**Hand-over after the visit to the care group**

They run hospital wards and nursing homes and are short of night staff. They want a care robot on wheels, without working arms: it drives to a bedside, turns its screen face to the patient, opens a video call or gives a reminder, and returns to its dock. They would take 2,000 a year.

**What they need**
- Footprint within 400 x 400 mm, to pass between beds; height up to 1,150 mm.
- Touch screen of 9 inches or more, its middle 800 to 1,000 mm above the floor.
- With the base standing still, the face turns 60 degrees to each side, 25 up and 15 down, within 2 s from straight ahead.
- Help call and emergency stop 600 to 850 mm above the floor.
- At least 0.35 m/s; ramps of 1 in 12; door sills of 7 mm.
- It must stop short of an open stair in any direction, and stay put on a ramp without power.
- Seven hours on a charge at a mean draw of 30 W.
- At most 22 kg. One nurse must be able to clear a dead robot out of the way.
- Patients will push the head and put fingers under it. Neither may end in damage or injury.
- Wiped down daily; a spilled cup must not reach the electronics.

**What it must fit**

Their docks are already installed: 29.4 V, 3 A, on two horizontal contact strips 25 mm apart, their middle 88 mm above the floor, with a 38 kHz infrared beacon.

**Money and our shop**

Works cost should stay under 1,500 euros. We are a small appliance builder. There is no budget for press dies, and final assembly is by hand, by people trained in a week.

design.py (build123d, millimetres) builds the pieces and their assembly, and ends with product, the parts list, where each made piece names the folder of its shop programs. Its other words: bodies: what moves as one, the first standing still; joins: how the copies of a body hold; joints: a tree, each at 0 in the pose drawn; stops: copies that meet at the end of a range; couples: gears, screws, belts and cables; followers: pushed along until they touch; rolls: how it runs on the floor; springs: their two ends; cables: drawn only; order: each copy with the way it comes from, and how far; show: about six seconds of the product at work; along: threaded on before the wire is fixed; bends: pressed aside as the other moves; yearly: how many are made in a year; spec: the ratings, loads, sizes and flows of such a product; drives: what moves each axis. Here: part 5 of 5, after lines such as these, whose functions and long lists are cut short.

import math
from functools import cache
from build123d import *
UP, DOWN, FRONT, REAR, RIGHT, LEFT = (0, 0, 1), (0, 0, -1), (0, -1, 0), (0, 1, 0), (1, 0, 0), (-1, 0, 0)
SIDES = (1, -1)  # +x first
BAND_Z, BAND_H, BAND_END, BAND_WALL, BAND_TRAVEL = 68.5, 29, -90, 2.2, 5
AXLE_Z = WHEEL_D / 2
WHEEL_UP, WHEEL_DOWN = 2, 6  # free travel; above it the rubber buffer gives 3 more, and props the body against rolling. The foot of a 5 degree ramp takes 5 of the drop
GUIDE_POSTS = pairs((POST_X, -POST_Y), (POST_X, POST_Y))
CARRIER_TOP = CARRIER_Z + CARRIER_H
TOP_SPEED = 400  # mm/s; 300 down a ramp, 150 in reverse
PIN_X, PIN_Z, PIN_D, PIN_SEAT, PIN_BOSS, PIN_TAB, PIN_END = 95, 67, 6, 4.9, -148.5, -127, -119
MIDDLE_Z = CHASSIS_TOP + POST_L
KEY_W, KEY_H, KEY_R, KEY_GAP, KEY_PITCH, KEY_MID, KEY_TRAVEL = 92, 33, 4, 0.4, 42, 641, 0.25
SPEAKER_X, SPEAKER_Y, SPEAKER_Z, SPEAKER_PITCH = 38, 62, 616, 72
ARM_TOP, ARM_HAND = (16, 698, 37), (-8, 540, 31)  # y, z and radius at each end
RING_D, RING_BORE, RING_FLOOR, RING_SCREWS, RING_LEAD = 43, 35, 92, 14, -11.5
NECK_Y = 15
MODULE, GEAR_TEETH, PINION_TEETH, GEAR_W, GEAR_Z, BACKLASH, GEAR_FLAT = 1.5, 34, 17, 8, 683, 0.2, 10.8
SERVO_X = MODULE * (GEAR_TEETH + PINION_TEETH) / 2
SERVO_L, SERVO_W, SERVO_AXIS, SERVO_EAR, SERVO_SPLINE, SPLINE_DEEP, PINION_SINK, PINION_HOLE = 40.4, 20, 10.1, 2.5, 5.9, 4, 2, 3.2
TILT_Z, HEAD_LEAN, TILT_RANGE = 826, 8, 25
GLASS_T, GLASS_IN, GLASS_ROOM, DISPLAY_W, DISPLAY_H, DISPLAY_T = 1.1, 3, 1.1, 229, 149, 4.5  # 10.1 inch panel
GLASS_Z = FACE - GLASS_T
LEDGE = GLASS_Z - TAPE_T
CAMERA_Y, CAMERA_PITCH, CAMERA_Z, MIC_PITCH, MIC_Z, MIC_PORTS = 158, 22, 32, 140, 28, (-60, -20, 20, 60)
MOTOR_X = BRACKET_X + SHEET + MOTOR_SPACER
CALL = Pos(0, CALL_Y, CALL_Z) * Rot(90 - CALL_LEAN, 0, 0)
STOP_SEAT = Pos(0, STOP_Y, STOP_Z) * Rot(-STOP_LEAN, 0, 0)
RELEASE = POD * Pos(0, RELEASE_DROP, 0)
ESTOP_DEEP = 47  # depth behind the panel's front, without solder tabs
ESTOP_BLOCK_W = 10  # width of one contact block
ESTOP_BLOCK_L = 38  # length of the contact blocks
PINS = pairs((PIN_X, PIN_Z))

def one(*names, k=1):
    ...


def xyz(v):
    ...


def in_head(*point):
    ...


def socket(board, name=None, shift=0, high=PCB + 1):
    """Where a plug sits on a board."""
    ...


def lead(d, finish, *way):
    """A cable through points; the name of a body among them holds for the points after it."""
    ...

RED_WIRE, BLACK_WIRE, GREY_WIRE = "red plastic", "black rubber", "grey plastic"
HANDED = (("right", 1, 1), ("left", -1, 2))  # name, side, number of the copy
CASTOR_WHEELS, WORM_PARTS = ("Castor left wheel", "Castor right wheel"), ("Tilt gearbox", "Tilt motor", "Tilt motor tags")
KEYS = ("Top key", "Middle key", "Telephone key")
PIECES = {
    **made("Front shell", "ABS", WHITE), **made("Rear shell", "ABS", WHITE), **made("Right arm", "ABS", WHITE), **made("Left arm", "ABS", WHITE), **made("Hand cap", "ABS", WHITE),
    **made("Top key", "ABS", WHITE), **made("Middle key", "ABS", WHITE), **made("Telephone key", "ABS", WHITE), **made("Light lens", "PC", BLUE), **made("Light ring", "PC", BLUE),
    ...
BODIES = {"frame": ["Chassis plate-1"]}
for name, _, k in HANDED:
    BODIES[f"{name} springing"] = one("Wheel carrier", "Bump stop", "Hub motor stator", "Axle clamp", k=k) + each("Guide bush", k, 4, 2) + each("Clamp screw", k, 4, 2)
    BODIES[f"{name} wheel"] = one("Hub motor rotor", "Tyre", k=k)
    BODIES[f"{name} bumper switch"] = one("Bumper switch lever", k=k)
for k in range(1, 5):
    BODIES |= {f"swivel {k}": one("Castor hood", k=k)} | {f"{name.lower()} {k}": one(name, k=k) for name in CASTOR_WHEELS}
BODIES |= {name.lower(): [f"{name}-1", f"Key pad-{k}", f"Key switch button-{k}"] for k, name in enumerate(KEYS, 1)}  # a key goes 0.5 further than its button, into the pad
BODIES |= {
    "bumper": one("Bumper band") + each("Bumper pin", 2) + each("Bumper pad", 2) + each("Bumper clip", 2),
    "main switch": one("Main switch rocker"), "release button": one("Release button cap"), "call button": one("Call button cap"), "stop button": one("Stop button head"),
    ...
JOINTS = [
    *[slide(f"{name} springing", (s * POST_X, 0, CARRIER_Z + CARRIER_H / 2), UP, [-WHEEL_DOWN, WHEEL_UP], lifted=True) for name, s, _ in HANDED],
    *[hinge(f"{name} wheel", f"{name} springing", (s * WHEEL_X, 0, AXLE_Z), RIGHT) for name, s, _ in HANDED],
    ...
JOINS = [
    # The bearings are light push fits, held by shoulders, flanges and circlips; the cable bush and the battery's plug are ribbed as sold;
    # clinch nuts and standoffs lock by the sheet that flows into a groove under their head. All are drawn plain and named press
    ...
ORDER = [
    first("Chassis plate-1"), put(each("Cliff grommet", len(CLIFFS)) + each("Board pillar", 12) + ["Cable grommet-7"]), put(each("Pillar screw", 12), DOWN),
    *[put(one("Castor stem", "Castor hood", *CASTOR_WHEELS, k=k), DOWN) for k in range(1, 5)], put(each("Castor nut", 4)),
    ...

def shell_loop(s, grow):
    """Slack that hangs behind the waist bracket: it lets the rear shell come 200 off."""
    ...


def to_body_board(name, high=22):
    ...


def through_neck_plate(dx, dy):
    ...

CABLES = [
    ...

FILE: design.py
    lead(4, GREY_WIRE, socket("strip", high=-1), (0, -88, 540), (0, -84, 562), (0, -72, 580), (0, -57, 584), socket("body", "strip")),
    *[lead(2, GREY_WIRE, (s * (RING_FLOOR - 1), ARM_HAND[0] + RING_LEAD, ARM_HAND[1]), (s * 81, -20, 539), (s * 70, -22, 520), (s * 62, -29, 504), (s * 62, -37, 520), (s * 71, -33, 547),
           (s * 73, -33, 568), (s * 56, -37, 590), *to_body_board(f"{name}_ring", 12)) for name, s, _ in HANDED],  # the loop lets the plug come 60 out of the arm
    *[lead(2, GREY_WIRE, (s * SPEAKER_X, SPEAKER_Y - 20, 606), (s * 46, 31, 598), *shell_loop(s, 0), (s * 38, 0, 600), *to_body_board(f"{name}_speaker", 18)) for name, s, _ in HANDED],
    lead(2.5, GREY_WIRE, xyz((CALL * Pos(0, 0, -25)).position), (-5, -38, 712), (-32, -14, 721), *through_neck_plate(2, -5), (-20, -20, 645), *to_body_board("call", 40)),
    lead(3, RED_WIRE, (STOP_SEAT * Pos(-ESTOP_BLOCK_L / 2, -ESTOP_BLOCK_W, 8 - ESTOP_DEEP)).position, (-20, 86, 674), (-25, 66, 665), (-29, 40, 660), (-48, 26, 630), *shell_loop(-1, 6), (-22, 8, 598),
         *to_body_board("stop", 16)),
    lead(2, GREY_WIRE, (RELEASE * Pos(0, 0, -20)).position, (4, 90, 660), (22, 72, 662), (29, 40, 660), (48, 26, 630), *shell_loop(1, 6), (32, -10, 606), *to_body_board("release", 22)),
    lead(2.5, RED_WIRE, *to_body_board("second", 22)[::-1], (-28, -12, 610), (-9, 16, 596), (-6, 22, 578), (-5, 23, 535), (-4, 27, 200), (-4, 27, 176),
         (-6, 48, 156), (-6, 67, 132), (-7, 70, 112), (-16, 102, 88), socket("power", "stop")),
    lead(2.5, GREY_WIRE, (SERVO_X, NECK_Y + SERVO_AXIS - SERVO_L, 724), (34, -26, 726), (0, -28, 734), (-40, -8, 730), *through_neck_plate(-5, -1), *to_body_board("servo", 50)),
    lead(5, BLACK_WIRE, socket("body", "head"), (-4, -2, 610), (0, 14, 660), (0, NECK_Y, 690), "pan", (0, NECK_Y, 780), (0, NECK_Y, TILT_Z), (0, NECK_Y - 2, TILT_Z + 18),
         "tilt", in_head(-4, 40, 0), in_head(-16, 58, -7), in_head(-37, 66, -8), in_head(-54, 65, 6), socket("head", "trunk")),
    lead(2.5, RED_WIRE, "tilt", socket("head", "motor"), in_head(-90, 98, 11), in_head(-66, 98, 4), in_head(-20, 88, -1), in_head(35, 84, -3), in_head(52, 79, -6), in_head(MOTOR_X + 12.5, 70, -8)),
    lead(2, GREY_WIRE, "tilt", socket("head", "sensor"), in_head(-57, 40, 12), in_head(-51, 24, 3), socket("sensor", high=-1)),
    lead(4, GREY_WIRE, "tilt", socket("head", "main"), in_head(-78, 102, 15), in_head(-70, 109, 16), in_head(-59, 110, 17)),
    lead(0.5, "white plastic", "tilt", in_head(60, 112, 19), in_head(74, 112, 20), in_head(82, 112, 27), in_head(82, 112, GLASS_Z - DISPLAY_T)),
    lead(0.5, "white plastic", "tilt", in_head(0, 139, 17), in_head(0, 147, 20), in_head(0, 149.5, 27), in_head(0, CAMERA_Y - 4.5, CAMERA_Z - 1.5)),
    lead(1.5, GREY_WIRE, "tilt", in_head(22, 141, 19), in_head(23, 150, 21), in_head(24, CAMERA_Y, MIC_Z - 1)),
    *[lead(1.1, BLACK_WIRE, "tilt", in_head(s * 48, 124, 18), in_head(s * 54, 124, 15), in_head(s * 70, 124, 18), in_head(s * 82, 122, 27), in_head(s * 98, 110, 31.5), in_head(s * 118, 96, 32),
           in_head(s * 126, 88, LEDGE - 2.6)) for s in SIDES]]

product = {
    "name": "Ward care robot",
    "yearly": 2000,
    "pieces": PIECES,
    "bodies": BODIES,
    "joins": JOINS,
    "joints": JOINTS,
    "stops": [
        *[{"joint": f"{name} springing", "at": WHEEL_UP, "between": [f"Bump stop-{k}", "Middle deck-1"]} for name, _, k in HANDED],
        *[{"joint": f"{name} springing", "at": -WHEEL_DOWN, "between": [f"Guide bush-{k}", f"Drop stop-{k}"]} for name, _, k in HANDED],
        {"joint": "bumper", "at": 0, "between": one("Bumper clip", "Chassis plate")}, {"joint": "bumper", "at": BAND_TRAVEL, "between": one("Bumper band", "Base cover")},
        *[{"joint": name.lower(), "at": 0, "between": one(name, "Front shell")} for name in KEYS],
        *[{"joint": name.lower(), "at": KEY_TRAVEL, "between": one("Key switch button", "Key switch", k=k)} for k, name in enumerate(KEYS, 1)]],
    "couples": [{"follows": "pan pinion", "drive": "pan", "ratio": -GEAR_TEETH / PINION_TEETH, "between": one("Pan pinion", "Pan gear")}],
    "followers": [{"joint": f"{name} bumper switch", "between": one("Bumper switch lever", "Bumper pad", k=k), "toward": -1} for name, _, k in HANDED],
    "bends": [one("Bumper pad", "Bumper switch lever", k=k) for k in (1, 2)],
    "springs": [
        *[{"copy": f"Wheel spring-{k}", "from": [f"{'right' if x > 0 else 'left'} springing", [x, y, CARRIER_TOP]], "to": ["frame", [x, y, MIDDLE_Z]]} for k, (x, y) in enumerate(GUIDE_POSTS, 1)],
        *[{"copy": f"Bumper spring-{k}", "from": ["bumper", [x, PIN_BOSS, z]], "to": ["frame", [x, PIN_TAB, z]]} for k, (x, z) in enumerate(PINS, 1)]],
    "drives": [
        *[{"joint": f"{name} wheel", "by": one("Hub motor stator", "Hub motor rotor", k=k), "rated": 1.5, "peak": 4, "speed": round(math.degrees(TOP_SPEED / AXLE_Z)), "brake": True}
          for name, _, k in HANDED],  # the brakes stop it at 1.75 m/s2 and hold it on 10 degrees
        {"joint": "pan", "by": one("Pan servo", "Pan servo output"), "rated": 1.2, "peak": 3.6, "speed": 60},
        {"joint": "tilt", "by": one("Tilt gearbox", "Tilt motor shaft"), "rated": 1.5, "peak": 1.6, "speed": 30}],  # the clutch slips at the peak, with 53 N at most at the head's lower edge
    "rolls": {"along": list(FRONT), "wheels": [[f"{name} wheel", f"Tyre-{k}"] for name, _, k in HANDED] + [[f"{name.lower()} {k}", f"{name}-{k}"] for k in range(1, 5) for name in CASTOR_WHEELS]},
    "cables": CABLES,
    "order": ORDER,
    "show": [
        {"move": {"call button": 1.5}, "light": True, "seconds": 0.4},
        {"move": {"call button": 0, "roll": 400}, "seconds": 1.5},
        {"move": {"pan": -60, "tilt": -10}, "seconds": 1},
        {"move": {"pan": 55, "tilt": -22}, "seconds": 1.8},
        {"move": {"tilt": 15}, "seconds": 1.2},
        {"move": {"pan": 0, "tilt": 0, "roll": 0}, "seconds": 1.5}],
    "spec": {"size": [358, None, 1001], "grams": 18300, "volts": 25.2, "watts": 30, "run_hours": 7},
}
